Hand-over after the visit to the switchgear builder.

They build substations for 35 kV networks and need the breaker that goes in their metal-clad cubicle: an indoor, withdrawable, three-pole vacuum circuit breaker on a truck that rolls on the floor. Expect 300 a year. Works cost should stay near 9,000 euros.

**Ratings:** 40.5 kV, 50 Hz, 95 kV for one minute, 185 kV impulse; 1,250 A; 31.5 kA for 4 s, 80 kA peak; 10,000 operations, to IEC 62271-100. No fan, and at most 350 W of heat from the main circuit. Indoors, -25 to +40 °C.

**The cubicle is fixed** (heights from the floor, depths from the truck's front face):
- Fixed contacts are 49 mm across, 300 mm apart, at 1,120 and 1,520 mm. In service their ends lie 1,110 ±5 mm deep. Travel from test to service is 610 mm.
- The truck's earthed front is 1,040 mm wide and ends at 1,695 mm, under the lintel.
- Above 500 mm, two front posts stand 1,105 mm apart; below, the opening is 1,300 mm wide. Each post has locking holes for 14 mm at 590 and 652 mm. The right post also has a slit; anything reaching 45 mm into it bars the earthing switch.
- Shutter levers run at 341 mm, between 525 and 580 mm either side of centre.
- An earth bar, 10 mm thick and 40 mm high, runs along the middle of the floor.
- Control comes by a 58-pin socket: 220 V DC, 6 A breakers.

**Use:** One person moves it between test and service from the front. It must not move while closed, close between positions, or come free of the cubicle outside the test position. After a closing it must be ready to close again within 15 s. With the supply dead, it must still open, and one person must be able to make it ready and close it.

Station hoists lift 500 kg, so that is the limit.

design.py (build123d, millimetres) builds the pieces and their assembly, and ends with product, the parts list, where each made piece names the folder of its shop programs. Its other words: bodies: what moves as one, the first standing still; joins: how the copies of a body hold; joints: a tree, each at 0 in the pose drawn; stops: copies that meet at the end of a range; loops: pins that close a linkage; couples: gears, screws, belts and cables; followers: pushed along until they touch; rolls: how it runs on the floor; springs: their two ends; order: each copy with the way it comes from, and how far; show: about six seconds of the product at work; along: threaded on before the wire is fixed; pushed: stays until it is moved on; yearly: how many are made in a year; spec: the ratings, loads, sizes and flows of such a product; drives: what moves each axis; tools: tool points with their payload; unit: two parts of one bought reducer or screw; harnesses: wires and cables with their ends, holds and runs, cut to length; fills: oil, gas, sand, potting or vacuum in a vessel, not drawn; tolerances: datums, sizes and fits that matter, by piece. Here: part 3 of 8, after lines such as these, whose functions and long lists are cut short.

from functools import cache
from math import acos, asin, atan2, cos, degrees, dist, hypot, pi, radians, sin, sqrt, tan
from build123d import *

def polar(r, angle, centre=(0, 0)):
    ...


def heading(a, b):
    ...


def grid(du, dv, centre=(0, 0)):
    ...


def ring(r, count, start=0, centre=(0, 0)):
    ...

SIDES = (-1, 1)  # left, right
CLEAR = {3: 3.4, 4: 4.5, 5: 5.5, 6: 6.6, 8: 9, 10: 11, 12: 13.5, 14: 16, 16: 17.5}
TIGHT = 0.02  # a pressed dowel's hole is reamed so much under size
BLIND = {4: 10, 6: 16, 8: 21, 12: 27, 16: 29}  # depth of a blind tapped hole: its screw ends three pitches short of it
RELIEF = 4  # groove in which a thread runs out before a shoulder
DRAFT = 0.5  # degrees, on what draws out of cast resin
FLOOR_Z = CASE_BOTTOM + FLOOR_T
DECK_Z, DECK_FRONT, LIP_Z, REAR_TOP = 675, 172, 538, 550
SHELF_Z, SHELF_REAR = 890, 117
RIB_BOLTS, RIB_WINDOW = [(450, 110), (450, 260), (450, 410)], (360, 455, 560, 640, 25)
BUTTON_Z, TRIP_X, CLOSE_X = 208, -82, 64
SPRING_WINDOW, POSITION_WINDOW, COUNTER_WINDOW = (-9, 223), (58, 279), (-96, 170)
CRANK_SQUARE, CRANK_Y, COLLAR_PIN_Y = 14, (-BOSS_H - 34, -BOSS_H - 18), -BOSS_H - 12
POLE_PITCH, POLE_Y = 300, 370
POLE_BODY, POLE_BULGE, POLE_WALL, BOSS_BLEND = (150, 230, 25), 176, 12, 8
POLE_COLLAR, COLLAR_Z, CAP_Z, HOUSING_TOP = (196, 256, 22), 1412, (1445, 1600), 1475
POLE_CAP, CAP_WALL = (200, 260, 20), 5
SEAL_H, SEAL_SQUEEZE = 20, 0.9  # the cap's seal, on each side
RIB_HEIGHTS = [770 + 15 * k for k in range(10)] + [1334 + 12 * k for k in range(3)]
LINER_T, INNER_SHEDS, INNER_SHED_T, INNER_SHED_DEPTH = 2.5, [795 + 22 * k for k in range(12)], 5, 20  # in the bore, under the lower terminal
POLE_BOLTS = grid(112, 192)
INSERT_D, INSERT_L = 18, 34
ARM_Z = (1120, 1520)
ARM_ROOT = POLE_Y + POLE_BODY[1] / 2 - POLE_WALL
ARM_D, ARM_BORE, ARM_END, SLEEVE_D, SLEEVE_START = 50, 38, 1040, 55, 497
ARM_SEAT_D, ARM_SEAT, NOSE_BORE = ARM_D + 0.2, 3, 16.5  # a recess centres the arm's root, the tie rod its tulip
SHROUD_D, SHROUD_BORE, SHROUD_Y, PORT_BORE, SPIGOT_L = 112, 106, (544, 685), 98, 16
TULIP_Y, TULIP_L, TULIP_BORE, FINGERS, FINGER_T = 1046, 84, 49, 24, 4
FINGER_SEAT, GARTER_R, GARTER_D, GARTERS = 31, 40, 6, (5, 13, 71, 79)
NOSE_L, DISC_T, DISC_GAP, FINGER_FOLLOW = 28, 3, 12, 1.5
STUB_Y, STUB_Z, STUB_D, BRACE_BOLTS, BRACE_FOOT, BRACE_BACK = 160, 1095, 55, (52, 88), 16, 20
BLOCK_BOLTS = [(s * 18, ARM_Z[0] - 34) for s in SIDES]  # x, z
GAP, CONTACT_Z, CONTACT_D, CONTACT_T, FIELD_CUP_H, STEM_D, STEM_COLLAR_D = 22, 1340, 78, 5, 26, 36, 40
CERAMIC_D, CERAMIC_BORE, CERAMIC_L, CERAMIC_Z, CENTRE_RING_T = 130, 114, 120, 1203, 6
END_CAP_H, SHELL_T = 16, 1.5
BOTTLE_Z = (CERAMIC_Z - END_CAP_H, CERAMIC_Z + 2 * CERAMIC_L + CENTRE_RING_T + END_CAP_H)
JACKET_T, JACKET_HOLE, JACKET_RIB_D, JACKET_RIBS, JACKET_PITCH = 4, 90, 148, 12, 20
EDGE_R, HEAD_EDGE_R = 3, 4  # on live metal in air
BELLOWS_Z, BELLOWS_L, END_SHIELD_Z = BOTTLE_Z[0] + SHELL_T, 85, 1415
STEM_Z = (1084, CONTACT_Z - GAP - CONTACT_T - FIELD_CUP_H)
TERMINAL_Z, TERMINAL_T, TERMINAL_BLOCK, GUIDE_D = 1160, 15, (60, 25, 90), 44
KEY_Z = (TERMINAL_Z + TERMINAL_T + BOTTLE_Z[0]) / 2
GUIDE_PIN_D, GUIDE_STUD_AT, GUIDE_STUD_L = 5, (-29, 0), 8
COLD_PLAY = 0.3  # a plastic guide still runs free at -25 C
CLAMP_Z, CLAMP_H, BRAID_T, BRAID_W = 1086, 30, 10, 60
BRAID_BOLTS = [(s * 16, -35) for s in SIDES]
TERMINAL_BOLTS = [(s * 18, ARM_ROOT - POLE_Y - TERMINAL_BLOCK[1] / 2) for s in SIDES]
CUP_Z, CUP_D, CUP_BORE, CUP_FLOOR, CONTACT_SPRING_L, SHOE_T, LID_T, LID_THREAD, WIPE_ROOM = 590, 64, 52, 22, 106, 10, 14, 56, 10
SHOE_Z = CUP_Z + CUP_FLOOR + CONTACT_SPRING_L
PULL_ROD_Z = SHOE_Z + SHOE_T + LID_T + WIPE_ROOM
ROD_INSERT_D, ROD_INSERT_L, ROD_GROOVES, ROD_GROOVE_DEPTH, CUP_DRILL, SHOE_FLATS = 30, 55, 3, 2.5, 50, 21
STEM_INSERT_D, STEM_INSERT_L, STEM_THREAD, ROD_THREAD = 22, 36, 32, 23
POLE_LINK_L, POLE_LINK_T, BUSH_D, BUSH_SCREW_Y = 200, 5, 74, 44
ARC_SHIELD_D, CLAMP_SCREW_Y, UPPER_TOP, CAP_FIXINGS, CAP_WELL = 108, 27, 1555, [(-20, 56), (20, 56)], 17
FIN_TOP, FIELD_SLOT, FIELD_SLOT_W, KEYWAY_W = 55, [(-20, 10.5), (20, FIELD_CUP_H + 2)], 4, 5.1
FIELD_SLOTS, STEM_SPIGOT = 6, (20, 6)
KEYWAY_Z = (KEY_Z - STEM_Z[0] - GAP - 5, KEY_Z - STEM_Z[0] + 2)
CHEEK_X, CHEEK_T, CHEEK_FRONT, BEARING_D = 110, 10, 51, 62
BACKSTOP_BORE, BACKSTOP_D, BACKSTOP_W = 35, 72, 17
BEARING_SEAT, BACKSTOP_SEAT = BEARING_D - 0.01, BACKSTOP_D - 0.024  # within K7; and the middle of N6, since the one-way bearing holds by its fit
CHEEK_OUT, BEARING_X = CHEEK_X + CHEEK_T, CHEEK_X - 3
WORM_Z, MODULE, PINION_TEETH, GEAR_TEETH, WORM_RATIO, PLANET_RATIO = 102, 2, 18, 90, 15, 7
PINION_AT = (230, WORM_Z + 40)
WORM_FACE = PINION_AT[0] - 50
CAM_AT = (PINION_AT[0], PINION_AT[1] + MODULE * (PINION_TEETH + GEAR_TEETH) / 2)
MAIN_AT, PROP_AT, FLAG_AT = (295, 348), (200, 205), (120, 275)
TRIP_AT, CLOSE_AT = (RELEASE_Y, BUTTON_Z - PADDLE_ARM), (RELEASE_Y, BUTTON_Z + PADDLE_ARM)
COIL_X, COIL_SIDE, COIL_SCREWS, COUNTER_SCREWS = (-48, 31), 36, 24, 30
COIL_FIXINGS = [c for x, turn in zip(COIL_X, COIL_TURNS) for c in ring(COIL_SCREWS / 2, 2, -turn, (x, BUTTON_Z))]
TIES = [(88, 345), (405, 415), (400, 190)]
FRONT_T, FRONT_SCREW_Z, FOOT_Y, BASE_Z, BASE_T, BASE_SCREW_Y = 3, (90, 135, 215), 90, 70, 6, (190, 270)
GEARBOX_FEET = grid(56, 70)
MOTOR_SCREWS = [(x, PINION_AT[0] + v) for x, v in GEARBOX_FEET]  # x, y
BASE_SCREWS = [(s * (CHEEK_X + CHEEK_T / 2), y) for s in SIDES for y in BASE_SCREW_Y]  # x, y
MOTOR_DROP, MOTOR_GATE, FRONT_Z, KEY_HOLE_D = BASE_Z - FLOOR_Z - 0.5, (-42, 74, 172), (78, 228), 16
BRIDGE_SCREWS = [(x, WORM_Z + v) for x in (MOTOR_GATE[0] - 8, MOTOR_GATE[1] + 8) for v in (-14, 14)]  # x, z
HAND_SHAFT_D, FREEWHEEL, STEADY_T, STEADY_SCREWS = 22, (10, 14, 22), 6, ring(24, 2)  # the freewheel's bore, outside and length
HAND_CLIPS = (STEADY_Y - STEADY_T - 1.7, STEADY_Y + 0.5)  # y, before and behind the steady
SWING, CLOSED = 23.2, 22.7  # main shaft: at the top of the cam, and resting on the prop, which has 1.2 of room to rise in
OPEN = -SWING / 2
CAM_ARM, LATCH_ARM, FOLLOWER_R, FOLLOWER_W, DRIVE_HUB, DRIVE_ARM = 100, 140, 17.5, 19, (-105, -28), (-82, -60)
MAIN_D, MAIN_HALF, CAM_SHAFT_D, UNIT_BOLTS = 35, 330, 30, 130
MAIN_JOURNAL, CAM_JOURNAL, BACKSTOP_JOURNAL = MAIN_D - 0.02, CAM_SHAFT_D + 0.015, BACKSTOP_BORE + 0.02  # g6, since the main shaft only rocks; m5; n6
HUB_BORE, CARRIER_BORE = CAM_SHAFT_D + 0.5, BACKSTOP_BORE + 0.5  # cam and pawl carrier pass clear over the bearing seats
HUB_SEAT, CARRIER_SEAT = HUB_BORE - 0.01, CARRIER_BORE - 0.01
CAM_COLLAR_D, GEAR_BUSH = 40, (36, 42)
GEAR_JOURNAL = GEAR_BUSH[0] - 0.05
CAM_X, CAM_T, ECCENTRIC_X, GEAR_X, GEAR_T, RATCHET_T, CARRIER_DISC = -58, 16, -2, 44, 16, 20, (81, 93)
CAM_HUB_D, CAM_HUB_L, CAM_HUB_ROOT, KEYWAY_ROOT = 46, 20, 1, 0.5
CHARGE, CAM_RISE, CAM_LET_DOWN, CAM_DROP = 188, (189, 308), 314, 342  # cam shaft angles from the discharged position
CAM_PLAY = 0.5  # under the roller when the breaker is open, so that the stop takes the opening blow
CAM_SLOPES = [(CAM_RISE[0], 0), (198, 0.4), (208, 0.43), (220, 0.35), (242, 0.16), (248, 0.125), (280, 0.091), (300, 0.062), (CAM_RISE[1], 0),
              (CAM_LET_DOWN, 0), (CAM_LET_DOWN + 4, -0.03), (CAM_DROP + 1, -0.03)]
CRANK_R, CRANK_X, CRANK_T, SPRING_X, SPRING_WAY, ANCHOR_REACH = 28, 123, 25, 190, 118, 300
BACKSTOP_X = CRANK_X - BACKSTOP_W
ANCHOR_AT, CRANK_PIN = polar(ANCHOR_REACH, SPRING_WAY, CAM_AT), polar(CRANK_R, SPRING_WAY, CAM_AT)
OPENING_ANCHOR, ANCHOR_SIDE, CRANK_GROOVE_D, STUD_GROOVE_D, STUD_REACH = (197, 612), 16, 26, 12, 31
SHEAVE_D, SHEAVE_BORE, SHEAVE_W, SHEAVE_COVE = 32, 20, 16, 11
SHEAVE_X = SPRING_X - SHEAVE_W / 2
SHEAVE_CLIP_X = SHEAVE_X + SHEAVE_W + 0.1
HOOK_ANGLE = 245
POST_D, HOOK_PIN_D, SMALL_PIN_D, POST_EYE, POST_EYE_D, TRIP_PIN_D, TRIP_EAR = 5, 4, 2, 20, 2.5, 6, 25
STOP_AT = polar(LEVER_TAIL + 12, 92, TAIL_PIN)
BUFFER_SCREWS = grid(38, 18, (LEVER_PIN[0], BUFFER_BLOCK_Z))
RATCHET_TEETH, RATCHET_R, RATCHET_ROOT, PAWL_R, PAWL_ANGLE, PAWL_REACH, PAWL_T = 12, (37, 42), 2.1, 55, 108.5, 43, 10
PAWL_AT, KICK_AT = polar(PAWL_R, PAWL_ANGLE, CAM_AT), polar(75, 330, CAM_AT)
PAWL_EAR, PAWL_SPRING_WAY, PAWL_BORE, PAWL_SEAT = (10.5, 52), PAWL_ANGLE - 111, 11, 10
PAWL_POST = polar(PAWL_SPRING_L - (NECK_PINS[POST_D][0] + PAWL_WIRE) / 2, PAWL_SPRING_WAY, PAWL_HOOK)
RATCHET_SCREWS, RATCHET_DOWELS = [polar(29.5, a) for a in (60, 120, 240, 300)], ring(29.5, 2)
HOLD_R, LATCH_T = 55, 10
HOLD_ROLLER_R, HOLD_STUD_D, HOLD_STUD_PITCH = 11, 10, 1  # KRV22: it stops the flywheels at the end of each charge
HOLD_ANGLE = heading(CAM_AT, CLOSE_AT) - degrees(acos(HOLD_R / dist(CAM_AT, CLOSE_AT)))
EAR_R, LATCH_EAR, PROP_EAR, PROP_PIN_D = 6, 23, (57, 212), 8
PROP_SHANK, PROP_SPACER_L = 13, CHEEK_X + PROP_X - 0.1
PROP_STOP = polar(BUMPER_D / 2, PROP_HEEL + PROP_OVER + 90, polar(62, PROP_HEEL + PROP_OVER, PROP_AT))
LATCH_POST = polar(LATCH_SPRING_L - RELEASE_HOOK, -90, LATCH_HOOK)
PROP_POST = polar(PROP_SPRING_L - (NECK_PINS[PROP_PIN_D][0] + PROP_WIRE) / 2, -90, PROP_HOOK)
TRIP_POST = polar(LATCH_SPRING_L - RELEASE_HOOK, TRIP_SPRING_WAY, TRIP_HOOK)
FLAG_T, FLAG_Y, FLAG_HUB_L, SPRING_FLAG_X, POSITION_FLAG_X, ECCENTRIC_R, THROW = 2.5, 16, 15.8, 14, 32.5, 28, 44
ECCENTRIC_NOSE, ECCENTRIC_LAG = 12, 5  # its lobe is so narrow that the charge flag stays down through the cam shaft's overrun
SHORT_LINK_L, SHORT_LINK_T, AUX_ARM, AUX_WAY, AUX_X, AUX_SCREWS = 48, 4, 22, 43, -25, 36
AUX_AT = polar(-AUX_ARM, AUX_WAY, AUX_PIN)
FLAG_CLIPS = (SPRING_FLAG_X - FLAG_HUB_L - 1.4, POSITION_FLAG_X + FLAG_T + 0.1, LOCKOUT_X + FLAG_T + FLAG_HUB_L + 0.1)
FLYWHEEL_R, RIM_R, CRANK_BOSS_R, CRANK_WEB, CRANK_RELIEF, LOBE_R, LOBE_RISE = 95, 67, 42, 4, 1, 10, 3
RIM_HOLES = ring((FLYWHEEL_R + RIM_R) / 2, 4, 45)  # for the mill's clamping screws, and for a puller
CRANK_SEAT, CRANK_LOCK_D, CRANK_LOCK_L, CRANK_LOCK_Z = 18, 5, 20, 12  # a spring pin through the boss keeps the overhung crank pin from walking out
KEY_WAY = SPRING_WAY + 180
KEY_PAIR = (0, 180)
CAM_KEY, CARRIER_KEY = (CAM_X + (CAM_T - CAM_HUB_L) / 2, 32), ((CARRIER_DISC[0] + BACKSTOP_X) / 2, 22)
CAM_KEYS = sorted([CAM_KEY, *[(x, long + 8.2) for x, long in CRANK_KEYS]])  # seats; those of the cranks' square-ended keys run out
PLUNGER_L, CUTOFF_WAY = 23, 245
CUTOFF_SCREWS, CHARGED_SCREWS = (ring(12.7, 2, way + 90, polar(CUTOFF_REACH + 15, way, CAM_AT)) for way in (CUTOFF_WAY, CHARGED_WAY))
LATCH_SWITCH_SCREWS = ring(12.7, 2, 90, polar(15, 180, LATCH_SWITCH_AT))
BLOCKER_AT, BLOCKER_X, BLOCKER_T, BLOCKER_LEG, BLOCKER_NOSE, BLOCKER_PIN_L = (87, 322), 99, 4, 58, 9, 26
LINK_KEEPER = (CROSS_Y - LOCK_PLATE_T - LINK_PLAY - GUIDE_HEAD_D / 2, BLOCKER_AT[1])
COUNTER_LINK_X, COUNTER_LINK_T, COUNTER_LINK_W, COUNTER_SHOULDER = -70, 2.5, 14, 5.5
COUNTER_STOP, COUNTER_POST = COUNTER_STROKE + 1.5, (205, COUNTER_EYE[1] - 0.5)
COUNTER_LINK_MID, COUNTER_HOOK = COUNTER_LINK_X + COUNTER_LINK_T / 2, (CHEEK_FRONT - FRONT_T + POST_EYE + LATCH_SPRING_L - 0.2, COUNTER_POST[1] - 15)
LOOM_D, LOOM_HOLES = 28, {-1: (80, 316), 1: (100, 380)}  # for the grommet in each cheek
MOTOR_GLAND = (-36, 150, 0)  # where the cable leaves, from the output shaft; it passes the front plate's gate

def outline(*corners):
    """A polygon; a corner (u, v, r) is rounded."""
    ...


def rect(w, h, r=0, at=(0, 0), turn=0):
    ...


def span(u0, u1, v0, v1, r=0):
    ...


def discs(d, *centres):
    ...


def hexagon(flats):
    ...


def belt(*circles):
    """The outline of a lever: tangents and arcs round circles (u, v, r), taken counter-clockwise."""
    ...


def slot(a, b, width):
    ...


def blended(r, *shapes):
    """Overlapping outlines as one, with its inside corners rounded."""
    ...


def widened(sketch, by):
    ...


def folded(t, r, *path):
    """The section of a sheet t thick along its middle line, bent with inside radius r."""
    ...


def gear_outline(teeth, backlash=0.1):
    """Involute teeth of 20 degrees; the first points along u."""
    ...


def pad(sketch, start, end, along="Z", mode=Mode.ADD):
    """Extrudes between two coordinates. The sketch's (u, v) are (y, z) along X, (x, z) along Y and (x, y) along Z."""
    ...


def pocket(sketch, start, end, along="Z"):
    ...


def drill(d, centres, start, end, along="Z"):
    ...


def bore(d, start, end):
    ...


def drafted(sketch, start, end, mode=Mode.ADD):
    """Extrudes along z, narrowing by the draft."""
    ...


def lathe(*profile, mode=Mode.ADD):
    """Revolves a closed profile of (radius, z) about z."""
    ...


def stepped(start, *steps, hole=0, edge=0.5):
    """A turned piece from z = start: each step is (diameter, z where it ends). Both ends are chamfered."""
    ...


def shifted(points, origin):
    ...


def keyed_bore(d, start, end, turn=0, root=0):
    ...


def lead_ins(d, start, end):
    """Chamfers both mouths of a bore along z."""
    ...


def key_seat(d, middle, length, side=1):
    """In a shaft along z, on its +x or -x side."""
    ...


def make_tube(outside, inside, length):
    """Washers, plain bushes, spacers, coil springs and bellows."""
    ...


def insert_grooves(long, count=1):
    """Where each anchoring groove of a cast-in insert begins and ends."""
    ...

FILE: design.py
def insert_profile(d, long, count=1, deep=1.5):
    r = d / 2
    grooves = [c for a, b in insert_grooves(long, count) for c in ((r, a), (r - deep, a + 2), (r - deep, b - 2), (r, b))]
    return [(0, 0), (r, 0), *grooves, (r, long, 3), (0, long)]


def rod_insert_profile():
    return insert_profile(ROD_INSERT_D, ROD_INSERT_L, ROD_GROOVES, ROD_GROOVE_DEPTH)


def insert_room(profile, *places):
    room = revolve(Plane.XZ * outline(*profile), Axis.Z, mode=Mode.PRIVATE)
    add([place * room for place in places], mode=Mode.SUBTRACT)


def arm_boss(z, start):
    """The boss round a contact arm, with the spigot for its shroud."""
    seam = SHROUD_Y[0] - POLE_Y
    pad(discs(SHROUD_D, (0, z)), start, seam, "Y")
    pad(discs(SHROUD_BORE - 0.2, (0, z)), seam, seam + SPIGOT_L, "Y")


def boss_root(part, d, z, y):
    """The edges in which a boss along y meets the wall at y."""
    on_boss = lambda point: abs(hypot(point.X, point.Z - z) - d / 2) < 0.01 and abs(point.Y - y) < 2
    return part.edges().filter_by(lambda edge: on_boss(edge @ 0.3) and on_boss(edge @ 0.7))

def insert_places():
    """In the housing: four in the foot, four in the top, one in the front stub."""
    return ([Pos(u, v, 0) for u, v in POLE_BOLTS] + [Pos(u, v, HOUSING_TOP - DECK_Z) * Rot(180, 0, 0) for u, v in POLE_BOLTS]
            + [Pos(0, STUB_Y - POLE_Y, STUB_Z - DECK_Z) * Rot(-90, 0, 0)])


def pole_section():
    return blended(30, rect(*POLE_BODY), discs(POLE_BULGE))


def pole_bore():
    """The flue, and the room for the interrupter, at the lower terminal's seat."""
    u, v = (across / 2 - POLE_WALL for across in POLE_BODY[:2])
    flue = outline((u, -46, 10), (u, 46, 10), (34, v, 4), (-34, v, 4), (-u, 46, 10), (-u, -46, 10), (-34, -v, 4), (34, -v, 4))
    return flue, discs(POLE_BULGE - 2 * POLE_WALL)


def make_pole_housing():
    """z = 0 is its foot."""
    (w, d, _), flare = POLE_BODY, 26
    collar, shoulder, top, arm, stub = (z - DECK_Z for z in (COLLAR_Z, CAP_Z[0], HOUSING_TOP, ARM_Z[0], STUB_Z))
    v = d / 2 - POLE_WALL
    seat = (TERMINAL_Z - TERMINAL_BLOCK[2] - DECK_Z, TERMINAL_Z + TERMINAL_T - DECK_Z)
    with BuildPart() as rib:
        pad(span(-w / 2 - 10, w / 2 + 10, -20, d / 2 + 11, 32), -3, 3)
        fillet(rib.edges().group_by(Axis.Z)[0] + rib.edges().group_by(Axis.Z)[-1], 2.5)
    with BuildPart() as head:
        wide, deep, corner = POLE_COLLAR
        loft([Pos(0, 0, collar - flare) * rect(wide - 2 * flare, deep - 2 * flare, corner), Pos(0, 0, collar) * rect(*POLE_COLLAR)], ruled=True)
        pad(rect(*POLE_COLLAR), collar, shoulder)
        fillet(head.edges().filter_by_position(Axis.Z, collar - 1, collar + 1), 14)
    with BuildPart() as p:
        pad(pole_section(), 0, top)
        add(head.part)
        fillet(p.edges().filter_by_position(Axis.Z, collar - flare, collar - 8).filter_by(lambda e: e.bounding_box().max.Z < collar - 8), BOSS_BLEND)
        arm_boss(arm, v - 10)
        pad(discs(STUB_D, (0, stub)), STUB_Y - POLE_Y, -v, "Y")
        fillet(boss_root(p, SHROUD_D, arm, d / 2) + boss_root(p, STUB_D, stub, -d / 2), BOSS_BLEND)
        add([Pos(0, 0, z - DECK_Z) * rib.part for z in RIB_HEIGHTS])
        for core in pole_bore():  # two drafted cores meet at the lower terminal's seat
            pocket(core, *seat)
            for mouth, end in zip((0, top), seat):
                drafted(widened(core, abs(end - mouth) * tan(radians(DRAFT))), mouth, end, Mode.SUBTRACT)
        drill(PORT_BORE, [(0, arm)], d / 2, d, "Y")
        drill(ARM_D + 2, [(0, arm)], v, d / 2, "Y")
        drill(CLEAR[10], shifted(BLOCK_BOLTS, (0, DECK_Z)), v, d / 2, "Y")
        insert_room(insert_profile(INSERT_D, INSERT_L), *insert_places())
    return p.part


def make_bore_liner():
    """One of two halves; z = 0 is the housing's foot. The sheds give 830 of creepage from the lower terminal to the deck, 20 mm a kV.

    RTV silicone bonds the halves, free of voids, to the primed bore and to each other; the pole's partial discharge test proves it.
    """
    low, high = INNER_SHEDS[0] - DECK_Z - INNER_SHED_T, INNER_SHEDS[-1] - DECK_Z + 2 * INNER_SHED_T
    flare = (TERMINAL_Z - TERMINAL_BLOCK[2] - DECK_Z - low) * tan(radians(DRAFT))
    waist, tip = POLE_BULGE / 2 - POLE_WALL - INNER_SHED_DEPTH, 30
    reach = POLE_BODY[1] / 2 - POLE_WALL - INNER_SHED_DEPTH - tip
    with BuildPart() as air:
        for core in pole_bore():
            drafted(widened(core, flare - LINER_T), low, high)
        for z in INNER_SHEDS:
            pocket(rect(*POLE_COLLAR), z - DECK_Z, z - DECK_Z + INNER_SHED_T)
    with BuildPart() as p:
        for core in pole_bore():
            drafted(widened(core, flare), low, high)
        add(air.part, mode=Mode.SUBTRACT)
        pocket(belt((0, 0, waist), (0, reach, tip), (0, 0, waist), (0, -reach, tip)), low, high)
        fillet(p.edges(Select.LAST).filter_by(Plane.XY), 2)
        split(bisect_by=Plane.YZ)
    return p.part


def make_housing_insert():
    with BuildPart() as p:
        lathe(*insert_profile(INSERT_D, INSERT_L))
        bore(12, 0, BLIND[12])
    return p.part


def make_pole_cap():
    """z = 0 is its rim, which stands on the housing's collar."""
    w, d, r = POLE_CAP
    high, arm = CAP_Z[1] - CAP_Z[0], ARM_Z[1] - CAP_Z[0]
    with BuildPart() as p:
        drafted(rect(w, d, r), 0, high)
        fillet(p.edges().group_by(Axis.Z)[-1], 9)
        pad(discs(SHROUD_D + 22, (0, arm)), d / 2 - CAP_WALL, d / 2 + 6, "Y")
        arm_boss(arm, d / 2)
        fillet(boss_root(p, SHROUD_D + 22, arm, d / 2 + 6) + boss_root(p, SHROUD_D, arm, d / 2 + 6), 4)
        drafted(widened(rect(w, d, r), -CAP_WALL), 0, high - CAP_WALL, Mode.SUBTRACT)
        drill(PORT_BORE, [(0, arm)], d / 2 - 2 * CAP_WALL, d, "Y")
        pad(discs(26, *CAP_FIXINGS), UPPER_TOP - CAP_Z[0], high - CAP_WALL)
        drill(CLEAR[8], CAP_FIXINGS, 0, high)
        drill(CAP_WELL, CAP_FIXINGS, UPPER_TOP - CAP_Z[0] + 20, high)
    return p.part


def make_cap_seal():  # squeezed between the housing's neck and the cap's skirt, it shuts the seam against a flashover between poles
    with BuildPart() as p:
        pad(widened(rect(*POLE_CAP), SEAL_SQUEEZE - CAP_WALL), 0, SEAL_H)
        chamfer(p.edges().group_by(Axis.Z)[-1], 1.5)
        pocket(widened(pole_section(), -SEAL_SQUEEZE), 0, SEAL_H)
    return p.part


def make_cap_plug():  # covers a live screw; z = 0 is its top
    with BuildPart() as p:
        stepped(-14, (CAP_WELL + 0.4, 0))
        bore(8, -14, -5)
    return p.part


def make_arm_shroud():
    """Beyond its glued seat it narrows by the draft."""
    long, outer, inner = SHROUD_Y[1] - SHROUD_Y[0], SHROUD_D / 2, SHROUD_BORE / 2
    less = (long - SPIGOT_L) * tan(radians(DRAFT))
    with BuildPart() as p:
        lathe((inner, 0), (outer, 0), (outer - less, long), (inner - less, long), (inner, SPIGOT_L))
    return p.part


def make_pole_brace():
    """An insulating bracket from the shelf to the pole's front stub; it takes the thrust of the tulips. z = 0 is its foot."""
    half, head, wall, front, heel, eye = 45, 32, 10, 35, 112, STUB_Z - SHELF_Z
    back = STUB_Y - BRACE_BACK
    with BuildPart() as hollow:
        pad(belt((0, 0, half - wall), (0, eye, head - wall)), front, back, "Y")
        pad(outline((front, BRACE_FOOT), (heel - 4, BRACE_FOOT, 6), (back, 38, 6), (back, eye + head), (front, eye + head)), -half, half, "X", Mode.INTERSECT)
    with BuildPart() as p:
        pad(belt((0, 0, half), (0, eye, head)), front, STUB_Y, "Y")
        fillet(p.edges().group_by(Axis.Y)[-1], 4)
        pad(outline((front, 0), (heel, 0), (STUB_Y + 8, 35), (STUB_Y + 8, eye + head + 8), (back, eye + head + 8), (front, 70, 30)), -half, half, "X", Mode.INTERSECT)
        add(hollow.part, mode=Mode.SUBTRACT)
        pocket(slot((0, 75), (0, eye - 55), 26), back, STUB_Y, "Y")
        drill(CLEAR[12], [(0, eye)], STUB_Y - BRACE_BACK, STUB_Y, "Y")
        drill(CLEAR[8], [(0, y) for y in BRACE_BOLTS], 0, BRACE_FOOT)
    return p.part


def make_upper_terminal():  # the interrupter hangs from it
    face, high, arm = ARM_ROOT - POLE_Y, UPPER_TOP - HOUSING_TOP, ARM_Z[1] - HOUSING_TOP
    with BuildPart() as p:
        pad(rect(140, 220, 14), 0, TERMINAL_T)
        fillet(p.edges().filter_by(Plane.XY), HEAD_EDGE_R)
        pad(span(-35, 35, 40, face, 4), TERMINAL_T, high)
        for x in (-30, -10, 10, 30):
            pad(span(x - 3, x + 3, -100, -25, 2), TERMINAL_T, FIN_TOP)  # cooling fins
        drill(CLEAR[12], POLE_BOLTS, 0, TERMINAL_T)
        drill(20, grid(104, 100), 0, TERMINAL_T)  # vents
        bore(CLEAR[16], 0, TERMINAL_T)
        drill(ARM_SEAT_D, [(0, arm)], face - ARM_SEAT, face, "Y")
        drill(16, [(0, arm)], face - ARM_SEAT - BLIND[16], face, "Y")
        drill(8, CAP_FIXINGS, high - 18, high)
    return p.part


def make_terminal_plate():
    face = ARM_ROOT - POLE_Y
    with BuildPart() as p:
        pad(outline((-50, -50, 12), (50, -50, 12), (50, 40, 12), (30, face, 5), (-30, face, 5), (-50, 40, 12)), 0, TERMINAL_T)
        fillet(p.edges().filter_by(Plane.XY), EDGE_R)
        bore(GUIDE_D, 0, TERMINAL_T)
        drill(8, BRAID_BOLTS, 0, TERMINAL_T)
        drill(CLEAR[8], TERMINAL_BOLTS, 0, TERMINAL_T)
    return p.part


def make_terminal_block():  # z = 0 is its top, y = 0 the arm's face
    w, t, h = TERMINAL_BLOCK
    with BuildPart() as p:
        pad(outline((-w / 2, -h, 6), (w / 2, -h, 6), (w / 2, 0), (-w / 2, 0)), -t, 0, "Y")
        fillet(p.edges().filter_by(Plane.XZ).filter_by(lambda edge: edge.center().Z < -1), EDGE_R)
        drill(ARM_SEAT_D, [(0, ARM_Z[0] - TERMINAL_Z)], -ARM_SEAT, 0, "Y")
        drill(16, [(0, ARM_Z[0] - TERMINAL_Z)], -t, 0, "Y")
        drill(10, shifted(BLOCK_BOLTS, (0, TERMINAL_Z)), -t, 0, "Y")
        drill(8, [(x, -t / 2) for x, _ in TERMINAL_BOLTS], -20, 0)
    return p.part


def make_stem_clamp():
    half = BRAID_W / 2
    with BuildPart() as p:
        pad(span(-half, half, -48, 40, 6), 0, CLAMP_H)
        fillet(p.edges().filter_by(Plane.XY), EDGE_R)
        bore(STEM_D, 0, CLAMP_H)
        pocket(span(-1, 1, 0, 40), 0, CLAMP_H)
        drill(8, BRAID_BOLTS, 0, 20)
        drill(8, [(CLAMP_SCREW_Y, CLAMP_H / 2)], -half, 0, "X")
        drill(CLEAR[8], [(CLAMP_SCREW_Y, CLAMP_H / 2)], 0, half, "X")
    return p.part


def make_braid():  # z = 0 is the clamp's underside
    t, high = BRAID_T, TERMINAL_Z - CLAMP_Z
    with BuildPart() as p:
        pad(folded(t, 28, (-22, -t / 2), (-85, -t / 2), (-85, high - t / 2), (-24, high - t / 2)), -BRAID_W / 2, BRAID_W / 2, "X")
        drill(CLEAR[8], BRAID_BOLTS, -t, high)
    return p.part


def make_pull_rod():
    """Ten sheds give 750 of creepage. The opening snatch, 30 kN, puts 24 MPa on the core and 19 on the resin round an insert."""
    long, end, core, shed, deep = STEM_Z[0] - PULL_ROD_Z, 27, 20, 44, ROD_INSERT_L + 3
    sheds = [c for k in range(10) for z in [long / 2 + 20 * (k - 4.5)] for c in ((core, z - 4, 3), (shed, z - 2, 1.8), (shed, z + 2, 1.8), (core, z + 4, 3))]
    with BuildPart() as p:
        lathe((0, 1), (end, 1, 2), (end, deep, 5), (core, deep + 9, 5), *sheds, (core, long - deep - 9, 5), (end, long - deep, 5), (end, long - 15, 3),
              (core + 1, long - 9), (core + 1, long - 1), (0, long - 1))
        insert_room(rod_insert_profile(), Pos(0, 0, 0), Pos(0, 0, long) * Rot(180, 0, 0))
    return p.part


def make_rod_insert():  # the opening snatch puts 105 MPa on its first groove
    with BuildPart() as p:
        lathe(*rod_insert_profile())
        bore(16, 0, BLIND[16])
    return p.part


def make_rod_shoe():  # rides on the contact spring; on opening, the cup's lid snatches it down
    shoulder = PULL_ROD_Z - SHOE_Z
    with BuildPart() as p:
        stepped(0, (CUP_BORE - 0.1, SHOE_T), (23.9, shoulder), (13, shoulder + RELIEF), (16, shoulder + ROD_THREAD))
        pocket(rect(30, 30) - rect(SHOE_FLATS, 30), shoulder - WIPE_ROOM + 1, shoulder)  # a spanner reaches these flats above the lid
    return p.part


def make_spring_cup():
    seat = SHOE_Z + SHOE_T - CUP_Z
    with BuildPart() as p:
        stepped(0, (CUP_D - 0.1, seat + LID_T), hole=16, edge=1)
        bore(CUP_DRILL, CUP_FLOOR, seat)
        bore(CUP_BORE, seat - SHOE_T - 2 * WIPE_ROOM, seat)
        bore(LID_THREAD + 0.5, seat, seat + RELIEF)
        bore(LID_THREAD, seat, seat + LID_T)
    return p.part


def make_cup_lid():
    with BuildPart() as p:
        stepped(0, (LID_THREAD, LID_T), hole=24, edge=1)
        drill(5, ring(20, 2), 0, LID_T)  # for a pin spanner; they also vent the cup
    return p.part


def make_contact_spring():
    return make_tube(48, 30, CONTACT_SPRING_L)


def make_cup_bush():
    with BuildPart() as p:
        stepped(-32, (BUSH_D, 0), (100, 8), hole=CUP_D + COLD_PLAY)
        drill(CLEAR[5], [(0, s * BUSH_SCREW_Y) for s in SIDES], 0, 8)
    return p.part


# ---- Vacuum interrupter, brazed shut in the furnace

def make_ceramic():
    with BuildPart() as p:
        stepped(0, (CERAMIC_D, CERAMIC_L), hole=CERAMIC_BORE, edge=1)
    return p.part


def make_interrupter_jacket():
    """Silicone, moulded onto the sealed bottle. It covers centre ring and rims, so that bare live metal lies 290 apart. z = 0 is the bottle's middle."""
    end, r, rim = (BOTTLE_Z[1] - BOTTLE_Z[0]) / 2, CERAMIC_D / 2, (CERAMIC_D + CERAMIC_BORE) / 4 + SHELL_T / 2
    seam, middle, skin, tip = end - END_CAP_H, CENTRE_RING_T / 2, r + JACKET_T, JACKET_RIB_D / 2
    ribs = [c for k in range(JACKET_RIBS // 2) for z in [(k + 0.5) * JACKET_PITCH] for c in ((skin, z - 2.5), (tip, z - 1.5, 1.2), (tip, z + 1.5, 1.2), (skin, z + 2.5))]
    half = [*ribs, (skin, end + JACKET_T, 13), (JACKET_HOLE / 2, end + JACKET_T), (JACKET_HOLE / 2, end), (rim, end, 5 + SHELL_T), (rim, seam), (r - 1, seam),
            (r, seam - 1), (r, middle + 1), (r - 1, middle)]
    with BuildPart() as p:
        lathe(*half, *[(u, -z, *radius) for u, z, *radius in reversed(half)])
    return p.part


def spun(r, *path):
    """A shell from its middle line of (radius, z)."""
    revolve(Plane.XZ * folded(SHELL_T, r, *path), Axis.Z)


def make_bellows():  # its lower end is sealed to the end cap, its upper end to the moving stem's shield
    return make_tube(64, 47, BELLOWS_L)


def make_lower_end_cap():
    return end_cap(GUIDE_D)


def make_upper_end_cap():
    return end_cap(STEM_COLLAR_D)


def end_cap(hole):
    rim = (CERAMIC_D + CERAMIC_BORE) / 4
    with BuildPart() as p:
        spun(5, (hole / 2, SHELL_T / 2), (rim, SHELL_T / 2), (rim, END_CAP_H))
    return p.part


def make_arc_shield():
    """It stands 13.5 from the contacts, and its lower curl 11.5 from the stem shield: by way of it, the terminals lie further apart than the gap."""
    r, half = (ARC_SHIELD_D - SHELL_T) / 2, 65
    with BuildPart() as p:
        spun(3, (r - 4, -half), (r, -half), (r, half - 10), (r - 6, half))
    return p.part


def make_centre_ring():
    return make_tube(CERAMIC_D - 2, ARC_SHIELD_D, CENTRE_RING_T)


def make_stem_shield():
    """One keeps metal vapour off the bellows, the other off the upper seal."""
    with BuildPart() as p:
        spun(4, (STEM_D / 2, SHELL_T / 2), (37, SHELL_T / 2), (37, 30))
    return p.part


def make_fixed_stem():
    """z = 0 is the back of its field cup."""
    foot = CONTACT_Z + CONTACT_T + FIELD_CUP_H
    with BuildPart() as p:
        stepped(-STEM_SPIGOT[1], (STEM_SPIGOT[0], 0), (STEM_D, END_SHIELD_Z + SHELL_T - foot), (STEM_COLLAR_D, BOTTLE_Z[1] - foot), (55, HOUSING_TOP - foot))
        bore(16, HOUSING_TOP - foot - 39, HOUSING_TOP - foot)
    return p.part


def make_moving_stem():
    """z = 0 is its lower end. The keyway keeps the bellows from being twisted."""
    low, high = STEM_Z
    with BuildPart() as p:
        stepped(0, (STEM_D, BELLOWS_Z + BELLOWS_L + SHELL_T - low), (STEM_COLLAR_D, high - low), (STEM_SPIGOT[0], high - low + STEM_SPIGOT[1]))
        bore(STEM_INSERT_D, 0, STEM_INSERT_L)
        pocket(slot(*[(0, z) for z in KEYWAY_Z], KEYWAY_W), STEM_D / 2 - 3, STEM_D / 2, "X")
    return p.part


def make_stem_insert():
    """Brazing leaves the copper dead soft, so this takes the stud. The 30 kN opening snatch shears its thread with 25 MPa, and its braze with 12."""
    with BuildPart() as p:
        stepped(0.5, (STEM_INSERT_D - 0.08, STEM_INSERT_L), hole=16)
    return p.part


def make_field_cup():
    """Slanted slots, each overlapping the next, lead the current round the wall, which makes the axial field."""
    floor, wall = 8, 10
    with BuildPart() as p:
        lathe((10, 0), (CONTACT_D / 2, 0, 4), (CONTACT_D / 2, FIELD_CUP_H), (CONTACT_D / 2 - wall, FIELD_CUP_H), (CONTACT_D / 2 - wall, floor), (10, floor))
        for k in range(FIELD_SLOTS):
            extrude(Rot(0, 0, k * 360 / FIELD_SLOTS) * (Plane.YZ.offset(12) * slot(*FIELD_SLOT, FIELD_SLOT_W)), 30, mode=Mode.SUBTRACT)
    return p.part


def make_contact_disc():
    """z = 0 is the contact face. Slits over the mouths of the cup's slots break the eddy currents."""
    with BuildPart() as p:
        lathe((0, 1), (9, 1), (10, 0), (CONTACT_D / 2, 0, 3), (CONTACT_D / 2, CONTACT_T), (0, CONTACT_T))
        for root, rim in zip(*[ring(r, FIELD_SLOTS, 180 / FIELD_SLOTS) for r in (16, CONTACT_D / 2 + 2)]):
            pocket(slot(root, rim, 2), 0, CONTACT_T)
    return p.part


def make_contact_post():
    """It takes the contact force off the slotted cup; being stainless, it carries little current."""
    with BuildPart() as p:
        stepped(0, (STEM_SPIGOT[0] - 0.1, FIELD_CUP_H - STEM_SPIGOT[1]))
    return p.part


def make_stem_guide():
    """z = 0 is the terminal plate's underside. A stud on the end cap keeps it from turning, and its key the stem."""
    with BuildPart() as p:
        stepped(0, (GUIDE_D - 0.1, TERMINAL_T), (70, BOTTLE_Z[0] - TERMINAL_Z), (GUIDE_D - 0.5, 65), hole=STEM_D + COLD_PLAY)
        drill(GUIDE_PIN_D, [(0, KEY_Z - TERMINAL_Z)], 0, 35, "X")
        drill(GUIDE_PIN_D, [GUIDE_STUD_AT], TERMINAL_T, BOTTLE_Z[0] - TERMINAL_Z)
    return p.part


# ---- Contact arms and tulips, along z

def make_arm_tube():
    return make_tube(ARM_D, ARM_BORE, ARM_END - ARM_ROOT + ARM_SEAT)


def make_arm_nose():
    """The tulip's rear ends bear on it as its front ends do on the cubicle's fixed contact 49."""
    with BuildPart() as p:
        stepped(-12, (ARM_BORE - 0.5, 0), (SLEEVE_D, 5), (TULIP_BORE, NOSE_L), hole=NOSE_BORE, edge=1)
    return p.part


def make_finger_disc():
    with BuildPart() as p:
        stepped(0, (80, DISC_T), hole=16.2, edge=0)
        with BuildSketch() as slots:
            with PolarLocations(FINGER_SEAT + 6, FINGERS):
                Rectangle(12, FINGER_T + 0.4)
        pocket(slots.sketch, 0, DISC_T)
    return p.part


def make_disc_spacer():
    return make_tube(30, CLEAR[16], DISC_GAP)


def make_tulip_finger():
    """x runs along the tulip, y is the radius. At rest it lies on the nose and the outer disc; the fixed contact lifts it off that disc by 0.7."""
    r, seat, back, long = TULIP_BORE / 2, FINGER_SEAT, GARTER_R, TULIP_L
    tab, play = ARM_END + NOSE_L + DISC_T - TULIP_Y, 0.25
    with BuildPart() as p:
        pad(outline((0, seat - 1), (6, r, 4), (15, r, 4), (21, seat + 1), (tab + play, seat + 1), (tab + play, seat - 4), (tab + DISC_GAP - play, seat - 4),
                    (tab + DISC_GAP - play, seat), (long - 26, seat), (long - 17, r - FINGER_FOLLOW, 5), (long - 9, r - FINGER_FOLLOW, 5), (long, seat - 1, 2),
                    (long, back), (long - 19, back), (long - 22, back - 1), (22, back - 1), (19, back), (0, back)), -FINGER_T / 2, FINGER_T / 2)
        drill(GARTER_D, [(x, GARTER_R) for x in GARTERS], -FINGER_T, FINGER_T)
    return p.part


def make_garter_spring():
    with BuildPart() as p:
        Torus(GARTER_R + 0.03, GARTER_D / 2 - 0.02)
    return p.part


# ======== Spring mechanism. Plates lie in (y, z) of the product, shafts run along their own z.

def make_cheek_left():
    return cheek(-1)


def make_cheek_right():
    return cheek(1)


def cheek(side):
    t, mid = CHEEK_T, CHEEK_T / 2
    notch = (BASE_SCREW_Y[0] - 22, BASE_SCREW_Y[1] + 22, BASE_Z + BASE_T)
    with BuildPart() as p:
        pad(outline((CHEEK_FRONT, FLOOR_Z), (notch[0], FLOOR_Z), (notch[0], notch[2]), (notch[1], notch[2]), (notch[1], FLOOR_Z), (475, FLOOR_Z, 10),
                    (475, 440, 10), (250, 440, 30), (112, 542, 15), (CHEEK_FRONT, 542, 22)), 0, t)
        pocket(outline((245, 102, 20), (422, 84, 20), (422, 150, 20), (375, 185, 20), (245, 185, 20)), 0, t)
        pocket(span(350, 425, 305, 385, 20), 0, t)
        pocket(span(125, 235, 308, 360, 20), 0, t)
        pocket(span(82, 148, 405, 470, 20), 0, t)
        drill(BEARING_SEAT if side < 0 else BACKSTOP_SEAT, [CAM_AT], 0, t)
        drill(BEARING_SEAT, [MAIN_AT], 0, t)
        drill(16, [TRIP_AT, CLOSE_AT], 0, t)
        drill(25, [ANCHOR_AT], 0, t)
        drill(LOOM_D, [LOOM_HOLES[side]], 0, t)
        drill(CLEAR[12], RIB_BOLTS, 0, t)
        drill(CLEAR[8], [*TIES, FLAG_AT], 0, t)
        drill(5, [(z, mid) for z in FRONT_SCREW_Z], CHEEK_FRONT, CHEEK_FRONT + 12, "X")
        drill(6, [(y, mid) for y in BASE_SCREW_Y], notch[2], notch[2] + BLIND[6], "Y")
        drill(6, [(FOOT_Y, mid)], FLOOR_Z, FLOOR_Z + BLIND[6], "Y")
        drill(5, [c[1:] for c in mount_screws("left cheek" if side < 0 else "right cheek")], 0, t)
        if side < 0:
            drill(PROP_SHANK, [PROP_AT], 0, t)
            drill(10 - TIGHT, [COUNTER_POST], 0, t)
            drill(PROP_PIN_D - TIGHT, [PROP_POST, PROP_STOP], 0, t)
            drill(CLEAR[5], ring(AUX_SCREWS / 2, 2, 90, AUX_AT), 0, t)
            drill(4, CHARGED_SCREWS + LATCH_SWITCH_SCREWS, 0, t)
        else:
            drill(POST_D - TIGHT, [LATCH_POST, TRIP_POST], 0, t)
            drill(10 - TIGHT, [KICK_AT, BLOCKER_AT], 0, t)
            drill(6, [LINK_KEEPER], 0, t)
            drill(CLEAR[12], [STOP_AT], 0, t)
            drill(CLEAR[8], BUFFER_SCREWS, 0, t)
            drill(4, CUTOFF_SCREWS, 0, t)
    return p.part


def make_tie_rod():
    """All three are alike; the front one's cross hole takes the post of the charge flag's spring."""
    with BuildPart() as p:
        stepped(-CHEEK_X, (16, CHEEK_X))
        for s in SIDES:
            bore(8, s * (CHEEK_X - BLIND[8]), s * CHEEK_X)
        cross_hole(POST_D - TIGHT, SPRING_FLAG_X + FLAG_T / 2, 90, 9)
    return p.part


def make_flag_rod():
    """A tie rod on which both flags and the close lockout turn."""
    with BuildPart() as p:
        stepped(-CHEEK_X, *[step for x in FLAG_CLIPS for step in ((15.9, x), (12, x + 1.35))], (15.9, CHEEK_X))
        for s in SIDES:
            bore(8, s * (CHEEK_X - BLIND[8]), s * CHEEK_X)
    return p.part


def make_anchor_bar():
    """The closing springs' adjusters pass through its ends; their nuts bear on flats."""
    end = SPRING_X + 16
    with BuildPart() as p:
        stepped(-end, (24.95, -CHEEK_OUT - 1.3), (23.9, -CHEEK_OUT), (24.95, CHEEK_OUT), (23.9, CHEEK_OUT + 1.3), (24.95, end))
        for s in SIDES:
            pocket(rect(26, 26) - rect(18, 26), s * (SPRING_X - 16), s * end)
            drill(12.5, [(0, s * SPRING_X)], -13, 13, "X")
    return p.part


def make_motor_base():
    y = PINION_AT[0]
    with BuildPart() as p:
        pad(rect(2 * CHEEK_OUT + 8, 116, 3), 0, BASE_T)
        drill(CLEAR[6], shifted(MOTOR_SCREWS + BASE_SCREWS, (0, y)), 0, BASE_T)
    return p.part

def make_front_plate():
    """Carries the buttons, coils and counter."""
    with BuildPart() as p:
        pad(span(-CHEEK_OUT - 4, CHEEK_OUT + 4, *FRONT_Z, 4), 0, FRONT_T)
        drill(CLEAR[5], [(s * (CHEEK_X + CHEEK_T / 2), z) for s in SIDES for z in FRONT_SCREW_Z], 0, FRONT_T)
        drill(16.5, [(TRIP_X, BUTTON_Z), (CLOSE_X, BUTTON_Z)], 0, FRONT_T)
        pocket(span(*MOTOR_GATE[:2], FLOOR_Z, MOTOR_GATE[2], 5), 0, FRONT_T)
        drill(4, BRIDGE_SCREWS, 0, FRONT_T)
        drill(CLEAR[4], COIL_FIXINGS, 0, FRONT_T)
        drill(3, ring(COUNTER_SCREWS / 2 + 3, 2, 90, COUNTER_WINDOW), 0, FRONT_T)
        pocket(rect(COUNTER_LINK_T + 0.8, COUNTER_LINK_W + 0.8, 0.3, (COUNTER_LINK_MID, COUNTER_POST[1])), 0, FRONT_T)
        drill(POST_D - TIGHT, [(COUNTER_LINK_MID, COUNTER_HOOK[1])], 0, FRONT_T)
    return p.part


def make_steady_bridge():
    """It spans the motor's gate in the front plate, and carries the hand charging shaft's steady."""
    (left, low), (right, top) = BRIDGE_SCREWS[0], BRIDGE_SCREWS[-1]
    with BuildPart() as p:
        pad(span(left - 8, right + 8, low - 14, top + 14, 4), 0, FRONT_T)
        drill(CLEAR[4], BRIDGE_SCREWS, 0, FRONT_T)
        drill(HAND_SHAFT_D + 12, [(0, WORM_Z)], 0, FRONT_T)
        drill(4, shifted(STEADY_SCREWS, (0, -WORM_Z)), 0, FRONT_T)
    return p.part


def make_gear_motor():
    """A worm gear motor of 40 centres, with a planetary stage between motor and worm; the origin lies on its output shaft."""
    worm, foot = WORM_Z - PINION_AT[1], BASE_Z + BASE_T - PINION_AT[1]
    with BuildPart() as p:
        pad(outline((-50, foot), (50, foot), (50, 36, 20), (-50, 36, 20)), -36, 36, "X")
        pad(discs(50, (0, worm)), 50, 60, "Y")
        pad(discs(60, (0, worm)), 60, 85, "Y")
        pad(discs(64, (0, worm)), 85, 215, "Y")
        pad(rect(36, 40, 4, (0, MOTOR_GLAND[1])), worm + 24, MOTOR_GLAND[2] + 12)  # terminal box
        pad(Pos(*MOTOR_GLAND[1:]) * hexagon(15), MOTOR_GLAND[0] + 4, 0, "X")  # gland M12
        pad(discs(12, MOTOR_GLAND[1:]), MOTOR_GLAND[0], 0, "X")
        drill(16.1, [(0, 0)], -30, 36, "X")
        drill(64, [(0, 0)], -10, 10, "X")
        drill(11.1, [(0, worm)], -50, 200, "Y")
        drill(22, [(0, worm)], -20, 20, "Y")
        drill(46, [(0, worm)], 62, 82, "Y")
        drill(42, [(0, worm)], 98, 178, "Y")
        drill(6, GEARBOX_FEET, foot, foot + 14)
    return p.part


def make_motor_output():
    with BuildPart() as p:
        stepped(-29.9, (16, -9), (61, 9), (16, 36.1), (22, GEAR_X - 2), (16, GEAR_X + GEAR_T + 1.5))
        key_seat(16, GEAR_X + GEAR_T / 2, 16)
        bore(6, GEAR_X + 4, GEAR_X + GEAR_T + 1.5)
    return p.part


def make_worm_shaft():
    """z = 0 is the gearbox's front face. Its rear end is the planet carrier."""
    with BuildPart() as p:
        stepped(-25, (FREEWHEEL[0] - 0.01, -1), (11, 32), (18, 68), (11, 112.1), (44, 124))
    return p.part


def make_motor_rotor():
    """z = 0 is the gearbox's front face."""
    with BuildPart() as p:
        stepped(124.1, (11, 150), (40, 226), (11, 249.9))
    return p.part


def make_charging_shaft():
    """The hand crank goes on its square. It drives the worm through a freewheel, so it stands still while the motor runs.

    It comes in after the planetary stage: 39 turns at 2.7 N m charge springs that have run right down, 18 after a closing.
    """
    long = WORM_FACE - 22
    grooves = [step for y in HAND_CLIPS for step in ((HAND_SHAFT_D, y - WORM_FACE - 0.05), (HAND_SHAFT_D - 1, y - WORM_FACE + 1.25))]
    with BuildPart() as p:
        stepped(15 - long, *grooves, (HAND_SHAFT_D, -2))
        pad(rect(CRANK_SQUARE, CRANK_SQUARE, 1.5), -long, 15 - long)
        bore(FREEWHEEL[1] - TIGHT, -FREEWHEEL[2] - 5, -2)
    return p.part


def make_shaft_steady():
    """The charging shaft's front bearing. Its wide screw holes let it find the shaft's line before it is tightened."""
    with BuildPart() as p:
        pad(belt((*STEADY_SCREWS[0], 10), (0, 0, 20), (*STEADY_SCREWS[1], 10), (0, 0, 20)), 0, STEADY_T)
        bore(HAND_SHAFT_D + COLD_PLAY, 0, STEADY_T)
        drill(CLEAR[5], STEADY_SCREWS, 0, STEADY_T)
    return p.part


def make_pinion():
    with BuildPart() as p:
        pad(gear_outline(PINION_TEETH), 0, GEAR_T + 4)
        keyed_bore(16, 0, GEAR_T + 4)
    return p.part


def make_charging_gear():
    with BuildPart() as p:
        pad(gear_outline(GEAR_TEETH), 0, GEAR_T)
        bore(GEAR_BUSH[1], 0, GEAR_T)
        drill(25, ring(62, 8), 0, GEAR_T)
        drill(CLEAR[6], RATCHET_SCREWS, 0, GEAR_T)
        drill(11, RATCHET_SCREWS, 0, 7)
        drill(6, RATCHET_DOWELS, 0, GEAR_T)
    return p.part


def make_ratchet_wheel():
    root, tip = RATCHET_R
    faces = [PAWL_ANGLE - PAWL_REACH + k * 360 / RATCHET_TEETH for k in range(RATCHET_TEETH)]
    with BuildPart() as p:
        pad(outline(*[c for a in faces for c in (polar(tip, a - 2), polar(tip, a), (*polar(root, a), RATCHET_ROOT))]), 0, RATCHET_T)
        bore(GEAR_BUSH[1], 0, RATCHET_T)
        drill(6, RATCHET_SCREWS + RATCHET_DOWELS, 0, RATCHET_T)
    return p.part


def make_pawl_carrier():
    """Keyed to the cam shaft; the pawl hangs on one face, the close latch's roller on the other."""
    t, long = CARRIER_DISC[1] - CARRIER_DISC[0], BACKSTOP_X - CARRIER_DISC[0]
    with BuildPart() as p:
        stepped(0, (136, t), (54, long - 2), (46, long))
        for turn in KEY_PAIR:
            keyed_bore(BACKSTOP_BORE, 0, long, KEY_WAY + turn)
        bore(CARRIER_BORE, 0, long)
        drill(PAWL_SEAT, [polar(PAWL_R, PAWL_ANGLE)], 0, t)
        drill(HOLD_STUD_D, [polar(HOLD_R, HOLD_ANGLE - CHARGE)], 0, t)
        drill(POST_D - TIGHT, shifted([PAWL_POST], CAM_AT), 0, t)
    return p.part


def make_pawl():
    """The origin is its pivot, with the cam shaft on -y. At full charge its tail runs under the kick-out pin."""
    about = lambda r, a: polar(r, 90 + a, (0, -PAWL_R))
    root, tip = RATCHET_R
    with BuildPart() as p:
        pad(outline((*about(root, 0.35 - PAWL_REACH), RATCHET_ROOT), about(tip + 3, 0.35 - PAWL_REACH), (24, -9.5), (7.6, 3.8, 2.1), (10.4, 11.2, 1), (*about(65, 15), 3),
                    (*about(75.5, 30), 2), (*about(68.5, 41), 2), (*about(56, 32), 5), (*about(46, 4), 5), (*about(tip + 1.5, -13), 3)), 0, PAWL_T)
        bore(PAWL_BORE, 0, PAWL_T)
        drill(SMALL_PIN_D, [polar(*PAWL_EAR)], 0, PAWL_T)
    return p.part


def make_pawl_pivot():
    """Pressed through the carrier, whose face is z = 0."""
    with BuildPart() as p:
        stepped(0.5 + CARRIER_DISC[0] - CARRIER_DISC[1], (PAWL_SEAT + 0.04, 0), (PAWL_BORE - 0.05, PAWL_T + 0.2), (15, PAWL_T + 3.2))
    return p.part


def make_cam_shaft():
    end = CRANK_X + CRANK_T - 0.5
    with BuildPart() as p:
        stepped(-end, (CAM_JOURNAL, CAM_X - CAM_HUB_L + 1), (HUB_SEAT, CAM_X + CAM_T), (CAM_COLLAR_D, GEAR_X - 0.2), (GEAR_JOURNAL, CARRIER_DISC[0]),
                (CARRIER_SEAT, BACKSTOP_X - 1), (BACKSTOP_JOURNAL, CRANK_X - 1), (CAM_JOURNAL, end))
        for middle, long in CAM_KEYS:
            key_seat(CAM_SHAFT_D, middle, long)
        for s in SIDES:
            key_seat(BACKSTOP_BORE, *CARRIER_KEY, s)
            bore(10, s * (end - 22), s * end)
    return p.part


def cam_lift(turn):
    """How far the cam has turned the main shaft."""
    def summed(end):
        return sum((min(end, b) - a) * (p + (q - p) * (min(end, b) - a) / (b - a) / 2) for (a, p), (b, q) in zip(CAM_SLOPES, CAM_SLOPES[1:]) if end > a)
    return SWING * summed(turn) / summed(CAM_RISE[1])


def cam_profile():
    """Points on the cam's rise and let-down: the roller's path as the cam sees it, less the roller's radius."""
    def centre(turn):
        roller = polar(CAM_ARM, OPEN - 90 + cam_lift(turn), MAIN_AT)
        return polar(dist(CAM_AT, roller), heading(CAM_AT, roller) - turn)
    return [polar(FOLLOWER_R, heading(centre(a - 0.01), centre(a + 0.01)) - 90, centre(a)) for a in range(CAM_RISE[0], CAM_DROP + 1, 3)]


def make_closing_cam():
    """Its hub gives the key the length that the closing blow needs."""
    rise = cam_profile()
    base = hypot(*rise[0]) - CAM_PLAY
    rise[0] = polar(base, heading((0, 0), rise[0]) + 5)
    nose, foot = rise[-1], (base, 0)
    with BuildPart() as p:
        with BuildSketch() as s:
            with BuildLine():
                Spline(*rise)
                hollow = (base + nose[1], nose[1])  # the open breaker's roller lies under the nose
                Line(nose, hollow)
                RadiusArc(hollow, foot, -nose[1])
                ThreePointArc(foot, polar(base, -90), rise[0])
            make_face()
            fillet(s.vertices().sort_by_distance((*nose, 0))[0], 2)
        extrude(amount=CAM_T)
        hub = CAM_HUB_D / 2
        lathe((0, -CAM_HUB_L), (hub, -CAM_HUB_L), (hub, 0, CAM_HUB_ROOT), (hub + 2 * CAM_HUB_ROOT, 0), (hub, CAM_T / 2), (0, CAM_T / 2))
        keyed_bore(CAM_SHAFT_D, -CAM_HUB_L, CAM_T, KEY_WAY, KEYWAY_ROOT)
        bore(HUB_BORE, -CAM_HUB_L, CAM_T)
        lead_ins(HUB_BORE, -CAM_HUB_L, CAM_T)
    return p.part


def make_cam_spacer():
    return make_tube(38, CAM_SHAFT_D + 0.2, BEARING_X + CAM_X - CAM_HUB_L)


def make_eccentric():
    """Lifts the spring flag as the springs are charged."""
    with BuildPart() as p:
        pad(belt((0, 0, ECCENTRIC_R), (0, -THROW, ECCENTRIC_NOSE)), 0, 20)
        bore(CAM_COLLAR_D, 0, 20)
        drill(6, [(0, 6)], 0, ECCENTRIC_R, "Y")
    return p.part


def make_crank():
    """A flywheel with the crank pin on +x; z = 0 bears on the bearing's inner ring.

    The two slow the closing stroke: the contacts meet after 69 ms, having run their last 10 at 0.62 m/s.
    The prop is home 10 ms before the cam sets the roller down on it, and the half-shaft needs 8 to latch.
    """
    lobe = polar(FLYWHEEL_R + LOBE_RISE - LOBE_R, CUTOFF_WAY - SPRING_WAY - CHARGE)
    with BuildPart() as p:
        pad(blended(12, discs(2 * FLYWHEEL_R), discs(2 * LOBE_R, lobe)), 0, CRANK_T)
        pocket(discs(2 * RIM_R) - discs(40), 0, CRANK_RELIEF)
        pocket(discs(2 * RIM_R) - discs(2 * CRANK_BOSS_R), 0, CRANK_T - CRANK_WEB)
        keyed_bore(CAM_SHAFT_D, 0, CRANK_T, 180)
        drill(CRANK_SEAT, [(CRANK_R, 0)], 0, CRANK_T)
        drill(CLEAR[8], RIM_HOLES, 0, CRANK_T)
        drill(CRANK_LOCK_D, [(0, CRANK_LOCK_Z)], CRANK_R, FLYWHEEL_R, "X")
    return p.part


def make_crank_pin():
    clip = SHEAVE_CLIP_X - CRANK_X
    with BuildPart() as p:
        stepped(CRANK_RELIEF + 0.5, (CRANK_SEAT + 0.04, CRANK_T), (22, SHEAVE_X - CRANK_X - 0.1), (15.95, clip), (12, clip + 1.35), (15.95, clip + 4))
        cross_hole(CRANK_LOCK_D, CRANK_LOCK_Z, 0, CRANK_SEAT)
    return p.part


def make_hook_sheave():
    """A closing spring's hook lies still in its groove, while the crank pin turns in its bush at 8 MPa."""
    groove = SHEAVE_COVE / 2
    with BuildPart() as p:
        stepped(0, (SHEAVE_D, SHEAVE_W), hole=SHEAVE_BORE)
        with Locations((0, 0, SHEAVE_W / 2)):
            Torus(CRANK_GROOVE_D / 2 + groove, groove, mode=Mode.SUBTRACT)
    return p.part


def extension_spring(outside, wire, length):
    r = (outside - wire) / 2
    coils = 2 * r - wire / 2
    with BuildPart() as p:
        pad(discs(outside + 0.1), coils, length / 2)
        bore(outside - 2 * wire - 0.1, coils, length / 2)
        pad(discs(wire, (r, 0)), r, coils)
        revolve(Plane.XY.offset(r) * discs(wire, (r, 0)), Axis((0, 0, r), (0, 1, 0)), HOOK_ANGLE)
        split(bisect_by=Plane.XY)
        mirror(about=Plane.XY.offset(length / 2))
    return p.part
